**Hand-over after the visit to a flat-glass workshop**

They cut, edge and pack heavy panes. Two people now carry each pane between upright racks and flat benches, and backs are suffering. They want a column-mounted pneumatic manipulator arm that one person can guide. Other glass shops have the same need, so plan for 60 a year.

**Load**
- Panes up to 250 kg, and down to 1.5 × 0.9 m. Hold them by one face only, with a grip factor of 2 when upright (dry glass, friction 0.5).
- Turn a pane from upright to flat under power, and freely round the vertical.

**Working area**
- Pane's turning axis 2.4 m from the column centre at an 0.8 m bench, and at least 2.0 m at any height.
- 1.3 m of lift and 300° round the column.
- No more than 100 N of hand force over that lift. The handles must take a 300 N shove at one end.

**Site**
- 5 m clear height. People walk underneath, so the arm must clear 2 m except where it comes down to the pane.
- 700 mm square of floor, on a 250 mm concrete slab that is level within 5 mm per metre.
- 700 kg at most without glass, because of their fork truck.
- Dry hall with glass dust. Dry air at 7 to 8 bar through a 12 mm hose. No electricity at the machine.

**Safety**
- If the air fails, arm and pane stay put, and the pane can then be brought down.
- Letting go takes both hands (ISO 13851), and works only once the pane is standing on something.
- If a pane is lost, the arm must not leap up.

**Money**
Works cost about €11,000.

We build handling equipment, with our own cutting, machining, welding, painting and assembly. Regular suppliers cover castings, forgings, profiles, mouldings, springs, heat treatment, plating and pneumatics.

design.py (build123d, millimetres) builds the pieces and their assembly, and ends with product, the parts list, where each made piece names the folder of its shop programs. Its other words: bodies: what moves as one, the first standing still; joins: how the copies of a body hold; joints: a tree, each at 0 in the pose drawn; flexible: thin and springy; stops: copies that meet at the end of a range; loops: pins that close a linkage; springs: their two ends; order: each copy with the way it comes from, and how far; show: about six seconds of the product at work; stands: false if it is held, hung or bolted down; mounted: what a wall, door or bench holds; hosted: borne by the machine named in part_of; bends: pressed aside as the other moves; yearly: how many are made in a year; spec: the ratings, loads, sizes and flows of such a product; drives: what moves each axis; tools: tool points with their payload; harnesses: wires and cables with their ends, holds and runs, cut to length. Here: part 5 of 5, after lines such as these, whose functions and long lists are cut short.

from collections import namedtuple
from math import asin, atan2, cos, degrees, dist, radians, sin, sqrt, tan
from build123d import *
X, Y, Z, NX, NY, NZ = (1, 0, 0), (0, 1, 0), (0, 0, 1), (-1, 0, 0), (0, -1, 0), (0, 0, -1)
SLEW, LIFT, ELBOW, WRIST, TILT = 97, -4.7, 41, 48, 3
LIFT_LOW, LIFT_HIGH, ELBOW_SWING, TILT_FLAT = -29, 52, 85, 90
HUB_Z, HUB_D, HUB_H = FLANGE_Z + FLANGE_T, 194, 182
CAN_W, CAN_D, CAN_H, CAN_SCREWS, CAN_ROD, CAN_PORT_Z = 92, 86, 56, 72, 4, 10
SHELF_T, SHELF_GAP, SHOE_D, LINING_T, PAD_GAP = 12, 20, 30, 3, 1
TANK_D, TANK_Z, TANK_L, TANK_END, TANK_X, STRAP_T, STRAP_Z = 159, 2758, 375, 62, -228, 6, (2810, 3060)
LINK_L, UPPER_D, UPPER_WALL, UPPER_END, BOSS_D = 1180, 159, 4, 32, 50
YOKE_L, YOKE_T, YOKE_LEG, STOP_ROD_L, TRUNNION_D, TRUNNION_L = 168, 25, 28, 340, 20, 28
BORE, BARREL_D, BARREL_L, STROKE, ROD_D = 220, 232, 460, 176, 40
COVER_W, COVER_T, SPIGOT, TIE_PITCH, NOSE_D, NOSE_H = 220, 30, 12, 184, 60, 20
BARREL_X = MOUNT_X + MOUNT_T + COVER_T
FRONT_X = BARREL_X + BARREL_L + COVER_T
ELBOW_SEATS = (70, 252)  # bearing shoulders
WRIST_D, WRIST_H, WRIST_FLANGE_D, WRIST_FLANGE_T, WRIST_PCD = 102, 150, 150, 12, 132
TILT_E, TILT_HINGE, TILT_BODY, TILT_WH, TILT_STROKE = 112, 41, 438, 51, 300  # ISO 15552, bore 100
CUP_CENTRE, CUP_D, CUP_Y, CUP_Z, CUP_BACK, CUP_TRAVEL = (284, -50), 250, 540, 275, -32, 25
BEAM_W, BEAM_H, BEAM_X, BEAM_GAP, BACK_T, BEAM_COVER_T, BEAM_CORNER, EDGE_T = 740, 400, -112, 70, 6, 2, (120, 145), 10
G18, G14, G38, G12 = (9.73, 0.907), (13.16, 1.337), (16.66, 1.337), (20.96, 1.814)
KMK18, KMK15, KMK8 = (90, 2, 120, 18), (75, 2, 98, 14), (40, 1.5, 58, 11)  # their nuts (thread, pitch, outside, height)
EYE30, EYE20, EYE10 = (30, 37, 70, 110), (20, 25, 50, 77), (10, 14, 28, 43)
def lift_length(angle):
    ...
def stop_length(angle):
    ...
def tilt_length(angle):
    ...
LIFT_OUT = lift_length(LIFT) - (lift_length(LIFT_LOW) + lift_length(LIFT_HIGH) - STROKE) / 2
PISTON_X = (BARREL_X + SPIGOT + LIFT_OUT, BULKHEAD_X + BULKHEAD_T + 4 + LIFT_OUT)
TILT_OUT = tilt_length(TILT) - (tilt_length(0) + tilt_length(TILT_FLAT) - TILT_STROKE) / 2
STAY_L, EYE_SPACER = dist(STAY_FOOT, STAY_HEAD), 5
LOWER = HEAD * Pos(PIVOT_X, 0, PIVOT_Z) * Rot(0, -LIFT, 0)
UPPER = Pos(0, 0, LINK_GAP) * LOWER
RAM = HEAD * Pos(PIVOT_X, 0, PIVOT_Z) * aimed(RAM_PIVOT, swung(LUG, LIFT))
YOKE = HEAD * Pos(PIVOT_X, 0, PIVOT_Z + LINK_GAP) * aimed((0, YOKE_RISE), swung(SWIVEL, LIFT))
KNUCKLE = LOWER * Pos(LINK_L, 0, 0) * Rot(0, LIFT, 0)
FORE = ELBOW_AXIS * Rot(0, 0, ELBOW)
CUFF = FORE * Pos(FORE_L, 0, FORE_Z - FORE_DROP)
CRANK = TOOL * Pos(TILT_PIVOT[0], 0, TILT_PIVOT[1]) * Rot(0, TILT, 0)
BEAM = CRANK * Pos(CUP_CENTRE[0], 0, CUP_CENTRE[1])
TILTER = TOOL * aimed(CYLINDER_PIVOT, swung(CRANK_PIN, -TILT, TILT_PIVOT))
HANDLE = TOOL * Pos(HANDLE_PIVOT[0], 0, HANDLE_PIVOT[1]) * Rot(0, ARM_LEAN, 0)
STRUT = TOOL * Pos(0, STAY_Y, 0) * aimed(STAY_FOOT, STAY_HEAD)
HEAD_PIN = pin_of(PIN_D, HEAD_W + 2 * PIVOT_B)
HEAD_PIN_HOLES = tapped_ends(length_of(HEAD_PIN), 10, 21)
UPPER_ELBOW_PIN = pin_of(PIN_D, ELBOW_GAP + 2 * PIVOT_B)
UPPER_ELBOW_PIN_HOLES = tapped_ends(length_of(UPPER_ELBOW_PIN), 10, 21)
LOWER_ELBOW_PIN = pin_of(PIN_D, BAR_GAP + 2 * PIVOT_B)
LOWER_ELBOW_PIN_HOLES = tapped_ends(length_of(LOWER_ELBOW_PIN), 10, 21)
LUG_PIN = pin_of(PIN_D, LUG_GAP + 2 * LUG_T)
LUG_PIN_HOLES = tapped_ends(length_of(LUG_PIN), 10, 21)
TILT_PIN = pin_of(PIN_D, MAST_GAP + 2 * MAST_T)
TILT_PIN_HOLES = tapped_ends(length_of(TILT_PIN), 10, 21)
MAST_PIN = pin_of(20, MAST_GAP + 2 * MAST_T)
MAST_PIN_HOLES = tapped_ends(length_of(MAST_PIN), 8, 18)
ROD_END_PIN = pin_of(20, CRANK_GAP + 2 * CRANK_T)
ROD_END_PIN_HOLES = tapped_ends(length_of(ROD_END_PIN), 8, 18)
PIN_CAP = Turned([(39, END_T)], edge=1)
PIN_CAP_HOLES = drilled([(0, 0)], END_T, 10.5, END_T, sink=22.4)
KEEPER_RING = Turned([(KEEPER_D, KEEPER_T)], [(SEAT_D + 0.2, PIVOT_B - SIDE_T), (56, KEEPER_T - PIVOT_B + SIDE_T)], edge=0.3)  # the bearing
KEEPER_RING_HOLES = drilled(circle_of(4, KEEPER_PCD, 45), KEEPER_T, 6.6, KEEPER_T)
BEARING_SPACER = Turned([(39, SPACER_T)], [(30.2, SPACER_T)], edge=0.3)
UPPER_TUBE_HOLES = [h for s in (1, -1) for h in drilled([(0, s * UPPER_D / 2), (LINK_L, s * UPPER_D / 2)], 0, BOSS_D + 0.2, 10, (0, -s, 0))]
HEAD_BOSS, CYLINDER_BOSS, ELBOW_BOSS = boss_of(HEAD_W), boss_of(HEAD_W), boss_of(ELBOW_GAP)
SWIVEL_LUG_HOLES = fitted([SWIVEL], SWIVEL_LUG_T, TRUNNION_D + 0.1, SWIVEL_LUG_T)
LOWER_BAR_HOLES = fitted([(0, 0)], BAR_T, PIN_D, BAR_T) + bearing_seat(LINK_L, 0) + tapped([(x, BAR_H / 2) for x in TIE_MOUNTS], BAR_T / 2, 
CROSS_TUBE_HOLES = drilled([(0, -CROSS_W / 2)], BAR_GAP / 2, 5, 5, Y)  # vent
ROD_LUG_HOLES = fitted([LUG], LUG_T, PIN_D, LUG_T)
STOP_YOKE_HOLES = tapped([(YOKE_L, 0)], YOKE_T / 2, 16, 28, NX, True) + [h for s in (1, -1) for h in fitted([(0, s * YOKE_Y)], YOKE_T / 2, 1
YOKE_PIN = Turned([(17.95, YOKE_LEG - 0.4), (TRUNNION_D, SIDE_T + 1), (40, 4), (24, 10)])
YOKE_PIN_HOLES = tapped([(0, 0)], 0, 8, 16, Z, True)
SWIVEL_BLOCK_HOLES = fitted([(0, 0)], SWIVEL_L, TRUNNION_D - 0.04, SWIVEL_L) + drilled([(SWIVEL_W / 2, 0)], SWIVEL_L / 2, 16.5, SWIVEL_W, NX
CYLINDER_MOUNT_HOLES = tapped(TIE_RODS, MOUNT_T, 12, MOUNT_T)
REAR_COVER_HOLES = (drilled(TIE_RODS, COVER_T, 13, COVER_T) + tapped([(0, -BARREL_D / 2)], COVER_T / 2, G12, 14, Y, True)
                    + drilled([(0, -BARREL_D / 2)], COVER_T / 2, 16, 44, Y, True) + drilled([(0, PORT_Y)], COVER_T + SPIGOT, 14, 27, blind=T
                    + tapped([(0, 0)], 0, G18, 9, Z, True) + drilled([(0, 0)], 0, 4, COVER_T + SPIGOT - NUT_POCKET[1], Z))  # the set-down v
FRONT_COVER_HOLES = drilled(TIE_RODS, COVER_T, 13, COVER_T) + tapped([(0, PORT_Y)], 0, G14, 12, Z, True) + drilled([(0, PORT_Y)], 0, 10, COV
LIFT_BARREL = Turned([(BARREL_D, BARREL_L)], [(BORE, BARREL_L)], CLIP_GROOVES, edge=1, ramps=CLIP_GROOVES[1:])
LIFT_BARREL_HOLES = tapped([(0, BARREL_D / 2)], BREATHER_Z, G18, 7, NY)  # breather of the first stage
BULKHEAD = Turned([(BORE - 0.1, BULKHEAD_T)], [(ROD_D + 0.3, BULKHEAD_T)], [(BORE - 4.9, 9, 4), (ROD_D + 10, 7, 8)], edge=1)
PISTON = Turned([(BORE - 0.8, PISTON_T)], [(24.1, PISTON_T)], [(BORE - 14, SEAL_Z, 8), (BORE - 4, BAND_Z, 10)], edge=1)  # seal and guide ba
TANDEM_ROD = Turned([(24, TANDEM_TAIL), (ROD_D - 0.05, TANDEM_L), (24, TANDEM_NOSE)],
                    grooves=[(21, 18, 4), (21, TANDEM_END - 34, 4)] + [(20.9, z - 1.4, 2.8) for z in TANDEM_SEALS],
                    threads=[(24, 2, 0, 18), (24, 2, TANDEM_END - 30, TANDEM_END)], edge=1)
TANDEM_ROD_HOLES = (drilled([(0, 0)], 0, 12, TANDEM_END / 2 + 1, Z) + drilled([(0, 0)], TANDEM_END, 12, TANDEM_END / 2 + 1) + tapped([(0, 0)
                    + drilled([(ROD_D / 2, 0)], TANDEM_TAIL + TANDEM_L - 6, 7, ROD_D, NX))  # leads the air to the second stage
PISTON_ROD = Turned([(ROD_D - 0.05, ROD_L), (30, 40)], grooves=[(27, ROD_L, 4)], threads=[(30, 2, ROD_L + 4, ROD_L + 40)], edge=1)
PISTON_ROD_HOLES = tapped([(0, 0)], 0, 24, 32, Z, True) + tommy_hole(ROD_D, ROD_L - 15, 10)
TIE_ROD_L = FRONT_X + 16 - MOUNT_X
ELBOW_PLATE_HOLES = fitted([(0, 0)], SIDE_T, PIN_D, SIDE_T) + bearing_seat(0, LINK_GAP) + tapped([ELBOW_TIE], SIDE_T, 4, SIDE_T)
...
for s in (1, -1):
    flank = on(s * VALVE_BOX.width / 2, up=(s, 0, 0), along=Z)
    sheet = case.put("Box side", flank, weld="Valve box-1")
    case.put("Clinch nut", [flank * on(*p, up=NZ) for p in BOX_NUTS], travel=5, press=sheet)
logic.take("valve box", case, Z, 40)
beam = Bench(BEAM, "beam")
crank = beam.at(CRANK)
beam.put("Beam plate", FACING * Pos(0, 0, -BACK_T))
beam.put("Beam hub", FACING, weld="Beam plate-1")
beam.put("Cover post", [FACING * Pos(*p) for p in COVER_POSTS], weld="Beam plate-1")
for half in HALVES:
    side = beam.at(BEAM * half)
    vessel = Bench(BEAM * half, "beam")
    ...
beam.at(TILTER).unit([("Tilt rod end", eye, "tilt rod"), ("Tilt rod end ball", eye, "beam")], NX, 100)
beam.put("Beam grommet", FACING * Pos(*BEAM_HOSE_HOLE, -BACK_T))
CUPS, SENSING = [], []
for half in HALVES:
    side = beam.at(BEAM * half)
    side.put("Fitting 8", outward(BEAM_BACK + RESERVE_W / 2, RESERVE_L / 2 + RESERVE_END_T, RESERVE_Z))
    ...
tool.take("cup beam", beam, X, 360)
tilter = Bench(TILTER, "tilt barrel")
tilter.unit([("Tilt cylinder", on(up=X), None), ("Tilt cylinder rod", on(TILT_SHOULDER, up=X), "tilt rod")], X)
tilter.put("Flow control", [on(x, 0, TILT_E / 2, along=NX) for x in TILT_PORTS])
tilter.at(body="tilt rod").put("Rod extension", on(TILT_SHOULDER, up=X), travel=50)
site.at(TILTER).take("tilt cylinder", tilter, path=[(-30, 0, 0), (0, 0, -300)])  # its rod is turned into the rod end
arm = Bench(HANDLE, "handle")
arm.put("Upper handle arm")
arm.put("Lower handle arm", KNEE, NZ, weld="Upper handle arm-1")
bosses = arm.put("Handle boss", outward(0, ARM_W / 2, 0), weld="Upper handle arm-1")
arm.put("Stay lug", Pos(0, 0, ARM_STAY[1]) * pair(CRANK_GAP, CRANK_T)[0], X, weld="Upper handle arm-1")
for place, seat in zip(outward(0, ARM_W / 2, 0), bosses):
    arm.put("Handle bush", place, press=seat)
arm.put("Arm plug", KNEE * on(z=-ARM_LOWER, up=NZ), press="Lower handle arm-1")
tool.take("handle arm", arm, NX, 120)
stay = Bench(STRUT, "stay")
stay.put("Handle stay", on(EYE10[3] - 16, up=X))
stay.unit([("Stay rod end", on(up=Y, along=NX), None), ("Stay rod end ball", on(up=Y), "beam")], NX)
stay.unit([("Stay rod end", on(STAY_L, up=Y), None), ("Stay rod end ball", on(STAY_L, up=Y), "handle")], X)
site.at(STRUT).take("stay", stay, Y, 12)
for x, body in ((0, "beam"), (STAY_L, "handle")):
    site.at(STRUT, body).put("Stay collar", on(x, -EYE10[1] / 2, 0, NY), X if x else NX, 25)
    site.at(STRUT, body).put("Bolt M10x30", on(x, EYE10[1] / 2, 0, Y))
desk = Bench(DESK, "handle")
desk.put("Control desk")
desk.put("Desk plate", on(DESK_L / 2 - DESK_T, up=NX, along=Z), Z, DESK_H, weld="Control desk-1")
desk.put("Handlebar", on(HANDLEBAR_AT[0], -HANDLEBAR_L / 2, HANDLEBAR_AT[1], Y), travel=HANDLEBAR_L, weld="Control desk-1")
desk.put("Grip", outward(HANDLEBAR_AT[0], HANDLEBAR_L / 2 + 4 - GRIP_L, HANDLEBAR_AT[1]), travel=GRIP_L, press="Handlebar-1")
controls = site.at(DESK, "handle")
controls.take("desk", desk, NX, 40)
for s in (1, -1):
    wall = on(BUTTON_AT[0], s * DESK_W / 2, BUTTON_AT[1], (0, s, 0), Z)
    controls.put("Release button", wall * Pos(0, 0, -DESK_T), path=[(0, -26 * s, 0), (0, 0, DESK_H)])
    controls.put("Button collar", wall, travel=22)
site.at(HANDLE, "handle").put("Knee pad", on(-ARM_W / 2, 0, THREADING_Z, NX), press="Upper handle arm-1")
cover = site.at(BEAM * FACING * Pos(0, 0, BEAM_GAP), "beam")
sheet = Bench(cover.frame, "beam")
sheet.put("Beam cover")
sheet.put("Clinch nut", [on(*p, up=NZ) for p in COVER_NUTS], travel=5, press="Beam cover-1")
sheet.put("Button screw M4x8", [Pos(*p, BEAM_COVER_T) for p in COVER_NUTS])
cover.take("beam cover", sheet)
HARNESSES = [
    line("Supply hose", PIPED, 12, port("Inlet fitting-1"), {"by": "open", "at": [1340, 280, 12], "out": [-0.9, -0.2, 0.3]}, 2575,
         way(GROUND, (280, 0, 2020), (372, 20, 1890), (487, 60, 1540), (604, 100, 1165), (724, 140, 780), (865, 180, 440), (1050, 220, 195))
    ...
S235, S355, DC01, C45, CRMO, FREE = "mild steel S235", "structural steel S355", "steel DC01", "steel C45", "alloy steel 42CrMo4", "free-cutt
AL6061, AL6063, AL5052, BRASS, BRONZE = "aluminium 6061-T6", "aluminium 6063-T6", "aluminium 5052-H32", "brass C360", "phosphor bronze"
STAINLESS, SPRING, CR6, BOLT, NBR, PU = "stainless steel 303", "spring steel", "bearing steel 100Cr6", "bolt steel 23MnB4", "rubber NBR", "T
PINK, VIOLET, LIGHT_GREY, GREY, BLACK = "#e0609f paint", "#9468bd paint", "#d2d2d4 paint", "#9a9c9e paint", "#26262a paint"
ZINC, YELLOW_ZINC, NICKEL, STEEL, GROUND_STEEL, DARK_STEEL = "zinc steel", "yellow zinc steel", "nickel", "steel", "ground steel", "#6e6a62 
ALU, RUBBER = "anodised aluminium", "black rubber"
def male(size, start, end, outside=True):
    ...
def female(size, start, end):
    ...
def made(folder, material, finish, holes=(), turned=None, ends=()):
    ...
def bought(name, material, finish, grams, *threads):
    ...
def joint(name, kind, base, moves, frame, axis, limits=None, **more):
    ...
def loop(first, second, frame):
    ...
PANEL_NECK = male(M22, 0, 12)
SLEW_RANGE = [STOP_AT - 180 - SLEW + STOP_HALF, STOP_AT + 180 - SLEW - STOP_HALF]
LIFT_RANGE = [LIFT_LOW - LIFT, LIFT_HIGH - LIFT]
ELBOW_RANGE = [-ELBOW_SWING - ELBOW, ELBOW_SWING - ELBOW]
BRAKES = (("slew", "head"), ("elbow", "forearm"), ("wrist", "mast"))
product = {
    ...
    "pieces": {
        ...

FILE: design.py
        "Cabinet lid": made("cabinet_lid", DC01, PINK),
        "Rating plate": made("rating_plate", AL5052, "aluminium"),
        "Head pin": made("head_pin", CRMO, GROUND_STEEL, HEAD_PIN_HOLES, turned=HEAD_PIN),
        "Upper elbow pin": made("upper_elbow_pin", CRMO, GROUND_STEEL, UPPER_ELBOW_PIN_HOLES, turned=UPPER_ELBOW_PIN),
        "Lower elbow pin": made("lower_elbow_pin", CRMO, GROUND_STEEL, LOWER_ELBOW_PIN_HOLES, turned=LOWER_ELBOW_PIN),
        "Lug pin": made("lug_pin", CRMO, GROUND_STEEL, LUG_PIN_HOLES, turned=LUG_PIN),
        "Tilt pin": made("tilt_pin", CRMO, GROUND_STEEL, TILT_PIN_HOLES, turned=TILT_PIN),
        "Mast pin": made("mast_pin", CRMO, GROUND_STEEL, MAST_PIN_HOLES, turned=MAST_PIN),
        "Rod end pin": made("rod_end_pin", CRMO, GROUND_STEEL, ROD_END_PIN_HOLES, turned=ROD_END_PIN),
        "Pin cap": made("pin_cap", FREE, ZINC, PIN_CAP_HOLES, turned=PIN_CAP),
        "Pin washer": made("pin_washer", S235, ZINC),
        "Keeper ring": made("keeper_ring", S355, PINK, KEEPER_RING_HOLES, turned=KEEPER_RING),
        "Bearing spacer": made("bearing_spacer", FREE, ZINC, turned=BEARING_SPACER),
        "Upper tube": made("upper_tube", S355, PINK, UPPER_TUBE_HOLES),
        "Tube cap": made("tube_cap", S235, PINK),
        "Head boss": made("head_boss", S355, PINK, turned=HEAD_BOSS),
        "Elbow boss": made("elbow_boss", S355, PINK, turned=ELBOW_BOSS),
        "Swivel lug": made("swivel_lug", S355, PINK, SWIVEL_LUG_HOLES),
        "Rubbing strip": made("rubbing_strip", S235, PINK),
        "Lower bar": made("lower_bar", S355, PINK, LOWER_BAR_HOLES),
        "Link spreader": made("link_spreader", S355, PINK),
        "Cross tube": made("cross_tube", S355, PINK, CROSS_TUBE_HOLES),
        "Rod lug": made("rod_lug", S355, PINK, ROD_LUG_HOLES),
        "Stop yoke": made("stop_yoke", CRMO, ZINC, STOP_YOKE_HOLES),
        "Yoke pin": made("yoke_pin", CRMO, GROUND_STEEL, YOKE_PIN_HOLES, turned=YOKE_PIN),
        "Swivel block": made("swivel_block", CRMO, STEEL, SWIVEL_BLOCK_HOLES),
        "Buffer washer": made("buffer_washer", S355, ZINC),
        "Cylinder mount": made("cylinder_mount", S355, ZINC, CYLINDER_MOUNT_HOLES),
        "Cylinder boss": made("cylinder_boss", S355, ZINC, turned=CYLINDER_BOSS),
        "Cylinder ear": made("cylinder_ear", S355, ZINC),
        "Rear cover": made("rear_cover", AL6061, ALU, REAR_COVER_HOLES),
        "Front cover": made("front_cover", AL6061, ALU, FRONT_COVER_HOLES),
        "Lift barrel": made("lift_barrel", AL6061, ALU, LIFT_BARREL_HOLES, turned=LIFT_BARREL),
        "Bulkhead": made("bulkhead", AL6061, "aluminium", turned=BULKHEAD),
        "Piston": made("piston", AL6061, "aluminium", turned=PISTON),
        "Tandem rod": made("tandem_rod", C45, "chrome", TANDEM_ROD_HOLES, turned=TANDEM_ROD),
        "Piston rod": made("piston_rod", C45, "chrome", PISTON_ROD_HOLES, turned=PISTON_ROD),
        "Tie rod": made("tie_rod", C45, ZINC, ends=[male(12, 0, 14), male(12, TIE_ROD_L - 25, TIE_ROD_L)]),
        "Elbow plate": made("elbow_plate", S355, PINK, ELBOW_PLATE_HOLES),
        "Elbow spreader": made("elbow_spreader", S355, PINK),
        "Elbow web": made("elbow_web", S355, PINK, ELBOW_WEB_HOLES),
        "Elbow rib": made("elbow_rib", S355, PINK),
        "Elbow housing": made("elbow_housing", S355, PINK, ELBOW_HOUSING_HOLES, turned=ELBOW_HOUSING),
        "Elbow disc": made("elbow_disc", S355, ZINC, ELBOW_DISC_HOLES),
        "Stop pin": made("stop_pin", S355, ZINC),
        "Elbow bumper": made("elbow_bumper", NBR, RUBBER),
        "Finger arm": made("finger_arm", S235, ZINC, ends=[male(10, (FINGER_ROOT, 0, 0), (FINGER_ROOT + 25, 0, 0))]),
        "Forearm hub": made("forearm_hub", S355, PINK, FOREARM_HUB_HOLES, turned=FOREARM_HUB),
        "Elbow spindle": made("elbow_spindle", CRMO, GROUND_STEEL, turned=ELBOW_SPINDLE),
        "Hub cap": made("hub_cap", S235, PINK),
        "Forearm tube": made("forearm_tube", S355, PINK, FOREARM_TUBE_HOLES),
        "Root plate": made("root_plate", S355, PINK),
        "Forearm cheek": made("forearm_cheek", S355, PINK),
        "Forearm strap": made("forearm_strap", S355, PINK),
        "Elbow shelf": made("elbow_shelf", S355, PINK, ELBOW_SHELF_HOLES),
        "Stop dog": made("stop_dog", S355, PINK),
        "Forearm flange": made("forearm_flange", S355, PINK, FOREARM_FLANGE_HOLES),
        "Wrist housing": made("wrist_housing", AL6061, ALU, WRIST_HOUSING_HOLES, turned=WRIST_HOUSING),
        "Wrist spindle": made("wrist_spindle", CRMO, NICKEL, WRIST_SPINDLE_HOLES, turned=WRIST_SPINDLE),
        "Wrist disc": made("wrist_disc", S355, ZINC, WRIST_DISC_HOLES),
        "Wrist shelf": made("wrist_shelf", S235, ZINC, WRIST_SHELF_HOLES),
        "Brake pillar": made("brake_pillar", FREE, ZINC, BRAKE_PILLAR_HOLES, turned=BRAKE_PILLAR),
        "Mast plate": made("mast_plate", AL6061, VIOLET, MAST_PLATE_HOLES),
        "Mast top": made("mast_top", S355, ZINC, MAST_TOP_HOLES),
        "Mast spacer": made("mast_spacer", FREE, ZINC, MAST_SPACER_HOLES, turned=MAST_SPACER),
        "Mast grille": made("mast_grille", DC01, LIGHT_GREY),
        "Box bracket": made("box_bracket", S355, VIOLET, BOX_BRACKET_HOLES),
        "Valve box": made("valve_box", DC01, LIGHT_GREY),
        "Box side": made("box_side", DC01, LIGHT_GREY),
        "Box cover": made("box_cover", DC01, GREY),
        "Hinge sleeve": made("hinge_sleeve", FREE, ZINC, turned=HINGE_SLEEVE),
        "Rod extension": made("rod_extension", C45, ZINC, ROD_EXTENSION_HOLES, turned=ROD_EXTENSION),
        "Eye collar": made("eye_collar", FREE, ZINC, turned=EYE_COLLAR),
        "Stay collar": made("stay_collar", FREE, ZINC, turned=STAY_COLLAR),
        "Crank plate": made("crank_plate", S355, VIOLET, CRANK_PLATE_HOLES),
        "Crank tube": made("crank_tube", S355, VIOLET, turned=CRANK_TUBE),
        "Tilt bush": made("tilt_bush", BRONZE, "bronze", turned=TILT_BUSH),
        "Beam plate": made("beam_plate", S355, VIOLET, BEAM_PLATE_HOLES),
        "Beam rib": made("beam_rib", S235, VIOLET),
        "Rib cap": made("rib_cap", S235, VIOLET),
        "Beam cover": made("beam_cover", AL5052, VIOLET),
        "Beam edge": made("beam_edge", S355, VIOLET, BEAM_EDGE_HOLES),
        "Beam hub": made("beam_hub", S235, VIOLET, BEAM_HUB_HOLES, turned=BEAM_HUB),
        "Cover post": made("cover_post", S235, VIOLET, COVER_POST_HOLES, turned=COVER_POST),
        "Port pad": made("port_pad", S235, VIOLET, PORT_PAD_HOLES),
        "Vacuum reserve": made("vacuum_reserve", S235, VIOLET, VACUUM_RESERVE_HOLES),
        "Reserve end": made("reserve_end", S235, VIOLET, RESERVE_END_HOLES),
        "End cover": made("end_cover", DC01, LIGHT_GREY),
        "Rail sleeve": made("rail_sleeve", S355, DARK_STEEL),
        "Cup rail": made("cup_rail", S355, DARK_STEEL, CUP_RAIL_HOLES),
        "Rail end": made("rail_end", S355, DARK_STEEL),
        "Cup carrier": made("cup_carrier", AL6063, ALU, CUP_CARRIER_HOLES),
        "Carrier cap": made("carrier_cap", S235, ZINC),
        "Stem block": made("stem_block", AL6061, ALU, STEM_BLOCK_HOLES),
        "Cup stem": made("cup_stem", STAINLESS, "stainless steel", CUP_STEM_HOLES, turned=CUP_STEM),
        "Stem spring": made("stem_spring", SPRING, ZINC),
        "Upper handle arm": made("upper_handle_arm", S235, VIOLET, UPPER_HANDLE_ARM_HOLES),
        "Desk sleeve": made("desk_sleeve", S235, ZINC),
        "Lower handle arm": made("lower_handle_arm", S235, VIOLET, LOWER_HANDLE_ARM_HOLES),
        "Handle boss": made("handle_boss", S235, VIOLET, turned=HANDLE_BOSS),
        "Stay lug": made("stay_lug", S235, VIOLET, STAY_LUG_HOLES),
        "Control desk": made("control_desk", DC01, BLACK),
        "Desk plate": made("desk_plate", S355, BLACK),
        "Handlebar": made("handlebar", S235, BLACK),
        "Handle stay": made("handle_stay", FREE, ZINC, turned=HANDLE_STAY),
        "Anchor": {"bought": "ROD M16x80", "finish": ZINC, "hosted": True},
        "Stop rod": bought("threaded rod DIN 976 M16 x 340, class 10.9", CRMO, ZINC, 450, male(16, 0, -STOP_ROD_L)),
        "Gallery plug": bought("socket plug M12 x 1.5 x 9, DIN 906, with thread sealant", BOLT, ZINC, 6, male(GALLERY_THREAD, 0, -9)),
        "Rod plug": bought("socket plug M14 x 12 with thread sealant", BOLT, ZINC, 12, male(14, 0, -12)),
        "Nut M8": {"bought": "ISO4032 M8", "finish": ZINC},
        "Nut M12": {"bought": "ISO4032 M12", "finish": ZINC},
        "Nut M16": {"bought": "ISO4032 M16", "finish": ZINC},
        "Thin nut M10": {"bought": "ISO4035 M10", "finish": ZINC},
        "Thin nut M16": {"bought": "ISO4035 M16", "finish": ZINC},
        "Piston nut": {"bought": "ISO4035 M24x2"},
        "Nyloc nut M12": {"bought": "ISO7040 M12", "finish": ZINC},
        "Washer M12": {"bought": "ISO7089 M12", "finish": ZINC},
        "Large washer": bought("heavy washer DIN 7349 M16, 17 x 40 x 6", S235, ZINC, 48),
        "Keeper screw": {"bought": "ISO7380 M6x20", "finish": ZINC},
        "Trunnion": bought("hardened pull dowel ISO 8735 20 x 28", CR6, GROUND_STEEL, 62),
        "Guide dowel": {"bought": "ISO2338 10x14"},
        "Mast dowel": {"bought": "ISO2338 10x24"},
        "Clinch nut": {"bought": "CLINCH M4", "finish": ZINC},
        "Slew nut": bought("lock nut KMK 18, M90 x 2, with locking screw", C45, STEEL, 600, *nut_threads(KMK18)),
        "Elbow nut": bought("lock nut KMK 15, M75 x 2, with locking screw", C45, STEEL, 330, *nut_threads(KMK15)),
        "Wrist nut": bought("lock nut KMK 8, M40 x 1.5, with locking screw", C45, STEEL, 110, *nut_threads(KMK8)),
        "Locking set screw": {"bought": "ISO4026 M6x8"},
        "Slot nut": bought("T-slot nut for profile, slot 10, M8", S235, ZINC, 17, female(8, 0, -7.5)),
        "Slew bearing cup": bought("taper roller bearing 30218, bore 90", CR6, GROUND_STEEL, 900),
        "Slew bearing cone": bought("taper roller bearing 30218, bore 90", CR6, GROUND_STEEL, 1650),
        "Elbow bearing cup": bought("taper roller bearing 32015, bore 75", CR6, GROUND_STEEL, 270),
        "Elbow bearing cone": bought("taper roller bearing 32015, bore 75", CR6, GROUND_STEEL, 640),
        "Wrist bearing cup": bought("taper roller bearing 32009, bore 45", CR6, GROUND_STEEL, 100),
        "Wrist bearing cone": bought("taper roller bearing 32009, bore 45", CR6, GROUND_STEEL, 240),
        "Upper wrist bearing cup": bought("taper roller bearing 32008, bore 40", CR6, GROUND_STEEL, 85),
        "Upper wrist bearing cone": bought("taper roller bearing 32008, bore 40", CR6, GROUND_STEEL, 190),
        "Pivot bearing outer ring": bought("sealed spherical roller bearing BS2-2206-2RS, 30 x 62 x 25", CR6, "blackened steel", 230),
        "Pivot bearing inner ring": bought("sealed spherical roller bearing BS2-2206-2RS, 30 x 62 x 25", CR6, GROUND_STEEL, 110),
        "Slew seal": bought("shaft seal 120 x 160 x 12", NBR, RUBBER, 130),
        "Elbow seal": bought("shaft seal 90 x 115 x 9", NBR, RUBBER, 55),
        "Grease shield": bought("Nilos ring 32015 XAV", DC01, ZINC, 16),

        "Lift rod end": bought("rod end ISO 12240-4, 30 mm, female M30 x 2", C45, ZINC, 850, eye_thread(EYE30)),
        "Lift rod end ball": bought("rod end ISO 12240-4, 30 mm, female M30 x 2", CR6, GROUND_STEEL, 280),
        "Tilt rod end": bought("rod end ISO 12240-4, 20 mm, female M20 x 1.5", C45, ZINC, 320, eye_thread(EYE20)),
        "Tilt rod end ball": bought("rod end ISO 12240-4, 20 mm, female M20 x 1.5", CR6, GROUND_STEEL, 90),
        "Stay rod end": bought("rod end ISO 12240-4, 10 mm, female M10", C45, ZINC, 62, eye_thread(EYE10)),
        "Stay rod end ball": bought("rod end ISO 12240-4, 10 mm, female M10", CR6, GROUND_STEEL, 14),
        "Rod bush": bought("wrapped bush 40 x 44 x 40, PTFE lined", BRONZE, "bronze", 80),
        "Handle bush": bought("wrapped bush 20 x 23 x 30, PTFE lined", BRONZE, "bronze", 23),
        "Barrel O-ring": {"bought": "ORING 214.5x3"},
        "Piston O-ring": {"bought": "ORING 20.5x2"},
        "Wrist O-ring": {"bought": "ORING 43.5x3"},
        "Bulkhead circlip": bought("round wire circlip for bore 220, wire 3.2", SPRING, "blackened steel", 42) | {"flexible": True},
        "Piston seal": bought("low-friction piston seal 220 x 206 x 7", NBR, RUBBER, 31),
        "Rod seal": bought("rod seal 40 x 50 x 7", NBR, RUBBER, 5),
        "Guide band": bought("split piston guide band 220 x 216 x 9.7", "PTFE", "brown plastic", 29) | {"flexible": True},
        "Bellows": bought("rod bellows 76 mm, 150 to 360 mm long", "rubber CR", RUBBER, 170),
        "Column reducer": bought("butt-weld reducer EN 10253, 273 x 219.1 x 6.35", S355, VIOLET, 6700),
        "Air tank": bought("air receiver 8 l, 11 bar, EN 286-1, tested and marked, with brackets", S235, PINK, 8700,
                           female(G12, TANK_L + TANK_END, TANK_L + TANK_END - 16), female(G12, -TANK_END, 16 - TANK_END)),
        "Stop sleeve": bought("polyurethane sleeve 25 x 19.5 x 128, 95 Shore A", PU, RUBBER, 29),
        "Caliper bush": bought("rubber bush 25 x 56 x 30, 75 Shore A, 1200 N/mm across", "rubber NR", RUBBER, 72),
        "Lift buffer": bought("polyurethane buffer ring 50 x 15.5 x 14, 95 Shore A", PU, RUBBER, 30),
        "Centre finger": bought("rubber finger 20 x 72", "rubber NR", RUBBER, 23),
        "Grip": bought("rubber handlebar grip 22 x 120", "rubber EPDM", RUBBER, 65),
        "Brake lining": bought("friction lining 30 x 3, 0.4 on steel", "phenolic laminate", "#6b4a2a plastic", 4),
        "Tie mount": bought("cable tie saddle 22 x 16, for M4", "PA6", "black plastic", 2),
        "Roof grommet": bought("grommet 13 x 20, for 8 mm", "rubber EPDM", RUBBER, 4),
        "Cabinet grommet": bought("grommet 13 x 20, for 2 mm", "rubber EPDM", RUBBER, 3),
        "Beam grommet": bought("grommet 14 x 32, for 6 mm", "rubber EPDM", RUBBER, 10),
        "Arm plug": bought("square tube plug 60 x 2 with hose grip", "TPE", "black plastic", 28),
        "Hose bush": bought("slit sealing insert 43 x 16 x 14 for a cable gland", "rubber EPDM", RUBBER, 17),
        "Rail plug": bought("rectangular tube plug 90 x 50 x 3", "TPE", "black plastic", 24),
        "Knee pad": bought("push-in rubber pad 80 x 48, for a 30 mm hole", "rubber EPDM", RUBBER, 30),
        "Lid plug": bought("snap-in hole plug 18 mm, nickel plated", "ABS", NICKEL, 1),
        "Port plug": bought("snap-in hole plug 18 mm for 2 mm sheet, nickel plated", "ABS", NICKEL, 1),
        "Clamping lever": bought("clamping lever M8 x 57, 78 long", "zinc", "black plastic", 95, male(8, 0, -57)),
        "Star knob": bought("star knob 50 mm, for a 6 mm spindle with flat", "PA6-GF30", "black plastic", 24),
        "Cup lip": bought("vacuum cup 250 mm on aluminium plate, M16, G1/4, 2900 N", NBR, "#b9bab8 rubber", 620),
        "Cup plate": bought("vacuum cup 250 mm on aluminium plate, M16, G1/4, 2900 N", AL6061, ALU, 800, female(16, CUP_BACK, CUP_BACK + 21), female(G14, (CUP_PORT_R, 0, CUP_BACK), (CUP_PORT_R, 0, -22))),
        "Brake cylinder": bought(CAN_NAME, AL6061, ALU, 1000, female(G18, (0, CAN_W / 2, CAN_PORT_Z), (0, CAN_W / 2 - 8, CAN_PORT_Z))),
        "Brake cylinder rod": bought(CAN_NAME, C45, "chrome", 65, female(12, -CAN_ROD, 16)),
        "Tilt cylinder": bought(TILTER_NAME, AL6061, ALU, 5200, *[female(G12, (0, TILT_E / 2, z), (0, TILT_E / 2 - 14, z)) for z in TILT_PORTS]),
        "Tilt cylinder rod": bought(TILTER_NAME, C45, "chrome", 1950, male(20, 0, 40)),
        "Inlet fitting": bought("bulkhead push-in fitting G1/2, 12 mm tube both sides", BRASS, NICKEL, 95, spigot(G12)),
        "Fitting 12": bought("push-in fitting G3/8, 12 mm tube", BRASS, NICKEL, 34, spigot(G38)),
        "Fitting 8": bought("push-in fitting G1/4, 8 mm tube", BRASS, NICKEL, 18, spigot(G14)),
        "Quick exhaust": bought("quick-exhaust valve G1/8, 6 mm tube", BRASS, NICKEL, 65, spigot(G18)),
        "Cup elbow": bought("push-in elbow G1/4, 8 mm tube", BRASS, NICKEL, 26, spigot(G14)),
        "Elbow 8": bought("push-in elbow G1/8, 8 mm tube", BRASS, NICKEL, 21, spigot(G18)),
        "Elbow 6": bought("push-in elbow G1/8, 6 mm tube", BRASS, NICKEL, 16, spigot(G18)),
        "Elbow 4": bought("push-in elbow G1/8, 4 mm tube", BRASS, NICKEL, 13, spigot(G18)),
        "Long elbow": bought("long push-in elbow G1/8, 4 mm tube", BRASS, NICKEL, 20, spigot(G18)),
        "Flow control": bought("pilot-operated check valve with meter-out flow control G1/2, 8 and 4 mm tube", BRASS, NICKEL, 160, spigot(G12)),
        "Silencer": bought("sintered silencer G1/4", "sintered bronze", "bronze", 14, spigot(G14)),
        "Breather": bought("sintered breather G1/8", "sintered bronze", "bronze", 7, spigot(G18)),
        "Rotary union": bought("rotary air union G3/8, 10 bar, 12 mm tube", BRASS, "brass", 240),
        "Rotary union rotor": bought("rotary air union G3/8, 10 bar, 12 mm tube", STAINLESS, STEEL, 70, spigot(G38)),
        "Tank valve": bought("tank head G1/2 with non-return and 10 bar safety valve", BRASS, NICKEL, 260, spigot(G12)),
        "Drain cock": bought("drain cock G1/2", BRASS, NICKEL, 90, spigot(G12)),
        "Air fuse": bought("hose-burst valve G1/2, angled, adjustable, with bleed screw", BRASS, NICKEL, 280, spigot(G12), female(G12, FUSE_OUTLET, (FUSE_OUTLET[0] - 14, *FUSE_OUTLET[1:]))),
        "Blocking valve": bought("pilot-operated blocking valve G1/2, normally shut, 16 mm tube", BRASS, NICKEL, 260, spigot(G12)),
        "Set-down valve": bought("3/2 pressure sequence valve G1/8, open under its setting, 1 to 6 bar, 4 mm tube", AL6061, ALU, 170, spigot(G18)),
        "Filter regulator": bought("filter regulator G1/2, 40 um, 0.5 to 10 bar, with gauge", "aluminium A380", GREY, 720),
        "Branch block": bought("branch module G1/2 with 8 and 6 mm outlets", "aluminium A380", GREY, 260),
        "Lift relay": bought("piloted relay regulator G1/2 with shuttle valve, 10 bar", "aluminium A380", GREY, 850, female(G12, RELAY_EXHAUST, (RELAY_EXHAUST[0] + 14, *RELAY_EXHAUST[1:]))),
        "Exhaust throttle": bought("exhaust throttle with silencer G1/2, lockable", BRASS, "brass", 85, spigot(G12)),
        "Empty regulator": bought("precision regulator G1/4, 0.1 to 8 bar, panel neck M22", "zinc", GREY, 300, PANEL_NECK),
        "Trim regulator": bought("precision regulator G1/8, 0.1 to 8 bar, panel neck M22", "zinc", GREY, 260, PANEL_NECK),
        "Brake tee": bought("bulkhead distributor, three 6 mm and one 4 mm tube", BRASS, NICKEL, 70, PANEL_NECK),
        "Release button": bought("3/2 push-button air valve, panel neck M22", "zinc", "#7a2a22 plastic", 70, PANEL_NECK),
        "Button collar": bought("guard collar for a push button, M22 x 1", AL6061, ALU, 14, female(M22, 0, 6)),
        "Tilt lever": bought("5/3 lever air valve, sprung to a vented centre, panel neck M22", "zinc", NICKEL, 95, PANEL_NECK),
        "Park lever": bought("3/2 lever air valve with detent, panel neck M22", "zinc", NICKEL, 85, PANEL_NECK),
        "Vacuum gauge": bought("vacuum gauge 50 mm, -1 to 0 bar, panel neck M22", STAINLESS, "chrome", 90, male(M22, 0, -12)),
        "Grip indicator": bought("pneumatic dome indicator 105 mm, panel neck M22", "PC", "#e6dcc3 plastic", 160, male(M22, 0, -12), female(G18, -12, -4)),
        "Panel nut": bought("panel nut M22 x 1", BRASS, NICKEL, 6, female(M22, 0, 4)),
        "Whistle": bought("air whistle G1/8", BRASS, "brass", 30, spigot(G18)),
        "Valve island": bought("air logic valves on a sub-base: 5/3 tilt, vacuum, two-hand release with set-down input, load, run, supply guard, pilot guard", AL6061, ALU, 2400,
                               female(G18, WHISTLE_AT, (*WHISTLE_AT[:2], WHISTLE_AT[2] - 8))),
        "Desk manifold": bought("push-in distributor, 6 ways, 4 mm tube", "PBT-GF30", "black plastic", 30),
        "Ejector": bought("vacuum ejector G1/8 with pneumatic air saving, filter, check valve and silencer, -85 kPa", AL6061, "black plastic", 110, spigot(G18)),
        "Bolt M8x16": {"bought": "ISO4017 M8x16", "finish": ZINC},
        "Bolt M8x20": {"bought": "ISO4017 M8x20", "finish": ZINC},
        "Bolt M8x35": {"bought": "ISO4017 M8x35", "finish": ZINC},
        "Bolt M8x80": {"bought": "ISO4017 M8x80", "finish": ZINC},
        "Bolt M10x30": {"bought": "ISO4017 M10x30", "finish": ZINC},
        "Bolt M10x35": {"bought": "ISO4017 M10x35", "finish": ZINC},
        "Bolt M10x100": {"bought": "ISO4017 M10x100", "finish": ZINC},
        "Bolt M16x55": {"bought": "ISO4017 M16x55", "finish": ZINC},
        "Bolt M16x60": {"bought": "ISO4017 M16x60", "finish": ZINC},
        "Button screw M4x8": {"bought": "ISO7380 M4x8", "finish": ZINC},
        "Button screw M4x6": {"bought": "ISO7380 M4x6", "finish": ZINC},
        "Button screw M6x8": {"bought": "ISO7380 M6x8", "finish": ZINC},
        "Button screw M6x10": {"bought": "ISO7380 M6x10", "finish": ZINC},
        "Button screw M6x12": {"bought": "ISO7380 M6x12", "finish": ZINC},
        "Button screw M8x16": {"bought": "ISO7380 M8x16", "finish": ZINC},
        "Button screw M8x20": {"bought": "ISO7380 M8x20", "finish": ZINC},
        "Button screw M10x25": {"bought": "ISO7380 M10x25", "finish": ZINC},
        "Button screw M12x25": bought("button screw ISO 7380 M12 x 25", BOLT, ZINC, 30, male(12, 0, -25)),
        "Cap screw M6x70": {"bought": "ISO4762 M6x70", "finish": ZINC},
        "Cap screw M8x20": {"bought": "ISO4762 M8x20", "finish": ZINC},
        "Cap screw M8x25": {"bought": "ISO4762 M8x25", "finish": ZINC},
        "Cap screw M8x35": {"bought": "ISO4762 M8x35", "finish": ZINC},
        "Cap screw M8x65": {"bought": "ISO4762 M8x65", "finish": ZINC},
        "Cap screw M16x45": {"bought": "ISO4762 M16x45", "finish": ZINC},
        "Sunk screw M6x16": {"bought": "ISO10642 M6x16", "finish": ZINC},
        "Sunk screw M8x16": {"bought": "ISO10642 M8x16", "finish": ZINC},
        "Sunk screw M10x25": {"bought": "ISO10642 M10x25", "finish": ZINC},
    },
    "bodies": BODIES,
    "joins": JOINS,

    "joints": [
        # Slew, elbow and wrist are turned by hand; their brakes only park them
        joint("slew", "hinge", "frame", "head", Pos(0, 0, HUB_Z + HUB_H / 2), Z, SLEW_RANGE),
        joint("lift", "hinge", "head", "lower link", LOWER, NY, LIFT_RANGE, holds_by="load"),  # it floats on the air in the lift cylinder
        joint("upper link pivot", "hinge", "head", "upper link", UPPER, NY),
        joint("elbow pivot", "hinge", "lower link", "elbow", KNUCKLE, Y),
        joint("lift cylinder pivot", "hinge", "head", "barrel", RAM, NY),
        joint("lift stroke", "slide", "barrel", "rod", RAM * Pos(FRONT_X, 0, 0), X, [-LIFT_OUT, STROKE - LIFT_OUT]),
        joint("yoke pivot", "hinge", "head", "stop yoke", YOKE, NY),
        joint("stop slide", "slide", "stop yoke", "swivel", YOKE * Pos(stop_length(LIFT), 0, 0), X, [stop_length(a) - stop_length(LIFT) for a in (LIFT_HIGH, LIFT_LOW)]),
        # The elbow's stops keep the tool half a metre off the column; its full swing is shown away from the supply hose
        joint("elbow", "hinge", "elbow", "forearm", FORE * Pos(0, 0, sum(ELBOW_SEATS) / 2), Z, ELBOW_RANGE, after={"slew": 90, "wrist": -WRIST}),
        joint("wrist", "hinge", "forearm", "mast", CUFF * Pos(0, 0, -WRIST_H / 2), Z),
        joint("tilt", "hinge", "mast", "beam", CRANK, Y, [-TILT, TILT_FLAT - TILT], holds_by=["Tilt cylinder-1", "Tilt cylinder rod-1"]),  # locked by its check valves
        joint("tilt cylinder pivot", "hinge", "mast", "tilt barrel", TILTER, Y),
        joint("tilt stroke", "slide", "tilt barrel", "tilt rod", TILTER * Pos(TILT_HINGE + TILT_BODY, 0, 0), X, [-TILT_OUT, TILT_STROKE - TILT_OUT]),
        joint("handle swing", "hinge", "mast", "handle", HANDLE, Y),
        joint("stay pivot", "hinge", "beam", "stay", STRUT, Y),
        *[joint(f"{axis} brake", "slide", base, f"{axis} pad", place_of(f"Brake cylinder-{k}"), NZ, [0, PAD_GAP]) for k, (axis, base) in enumerate(BRAKES, 1)],
        *[joint(f"{cup['body']} stem", "slide", "beam", cup["body"], cup["face"] * Pos(0, 0, BEAM_X), NZ, [0, CUP_TRAVEL]) for cup in CUPS],
    ],
    "loops": [
        loop("upper link", "elbow", UPPER * Pos(LINK_L, 0, 0)),
        loop("rod", "lower link", RAM * Pos(lift_length(LIFT), 0, 0)),
        loop("swivel", "upper link", YOKE * Pos(stop_length(LIFT), 0, 0)),
        loop("tilt rod", "beam", TILTER * Pos(tilt_length(TILT), 0, 0)),
        loop("stay", "handle", STRUT * Pos(STAY_L, 0, 0)),
    ],
    "stops": [
        *[{"joint": "slew", "at": at, "between": ["Caliper jaw-1", "Stop sleeve-1"]} for at in SLEW_RANGE],
        *[{"joint": "lift", "at": at, "between": ["Swivel block-1", buffer]} for at, buffer in zip(LIFT_RANGE, (LOW_BUFFER, HIGH_BUFFER))],
        *[{"joint": "elbow", "at": at, "between": [f"Stop dog-{k}", "Elbow bumper-1"]} for k, at in enumerate(ELBOW_RANGE, 1)],
        *[{"joint": f"{cup['body']} stem", "at": 0, "between": [cup["washer"], cup["blocks"][1]]} for cup in CUPS],
        *[{"joint": f"{cup['body']} stem", "at": CUP_TRAVEL, "between": [cup["stem"], cup["blocks"][0]]} for cup in CUPS],
    ],
    "springs": [
        *[{"copy": cup["spring"], "from": ["beam", point(cup["face"], 0, 0, BLOCK_FRONT)], "to": [cup["body"], point(cup["face"], 0, 0, CUP_BACK)]} for cup in CUPS],
        {"copy": "Bellows-1", "from": ["barrel", point(RAM, BELLOWS_X, 0, 0)], "to": ["rod", point(RAM, BELLOWS_X + BELLOWS_L, 0, 0)]},
    ],
    "bends": [["Centre finger-1", "Forearm strap-2"], ["Centre finger-1", "Forearm cheek-1"], ["Centre finger-1", "Forearm cheek-2"]],
    # Rated on mains of 0.75 MPa, peak on 0.8, less what valves, regulators and seals take. Lift: 0.67 MPa on 74,770 mm2, with a lever of 130 mm.
    # Tilt: the weaker, rod side, 7,360 mm2; its lever is 171 mm with the pane upright and 118 mm flat, where it gives 590 N m against 150.
    # Brakes: the springs' force, which holds 360 N m at the slew, 115 at the elbow and 69 at the wrist.
    "drives": [
        {"joint": "lift stroke", "by": ["Rear cover-1", "Piston-1"], "rated": 49300, "peak": 53000, "speed": 30},  # about 20 upward under 250 kg
        {"joint": "tilt stroke", "by": ["Tilt cylinder-1", "Tilt cylinder rod-1"], "rated": 5000, "peak": 5350, "speed": 50},
        *[{"joint": f"{axis} brake", "by": [f"Brake cylinder-{k}", f"Brake cylinder rod-{k}"], "rated": 2300, "peak": 2300, "speed": 20} for k, (axis, _) in enumerate(BRAKES, 1)],
    ],
    "tools": [{"on": "Beam plate-1", "at": point(BEAM), "payload_kg": 250}],
    "harnesses": HARNESSES,
    "order": ORDER,
    "show": [
        {"move": {"lift": -15, "elbow": 25, "wrist": 30}, "seconds": 1.3},
        {"move": {"lift": 30, "slew": 20}, "seconds": 1.5},
        {"move": {"slew": 70, "elbow": -20, "wrist": -40, "tilt": TILT_FLAT - TILT}, "seconds": 1.8},
        {"move": {"lift": 8}, "seconds": 0.9},
        {"move": {"slew": 0, "lift": 0, "elbow": 0, "wrist": 0, "tilt": 0}, "seconds": 1.5},
    ],
    "stands": False,
    "mounted": ["Base plate-1", "Anchor-1", "Anchor-2", "Anchor-3", "Anchor-4"],
    "spec": {
        "grams": 595000,
        "loads": [{"on": "Beam plate-1", "newtons": 2450, "way": [0, 0, -1], "at": point(BEAM)}, {"in": "Lift barrel-1", "bar": 8}, {"in": "Air tank-1", "bar": 10}],
        "flows": [{"of": "air", "bar": 7.5, "in": point(RAM, BARREL_X - COVER_T / 2, 0, 20 - BARREL_D / 2), "out": point(RAM, PISTON_X[1] - 2, 0, 50), "bore": 7}],
    },
}
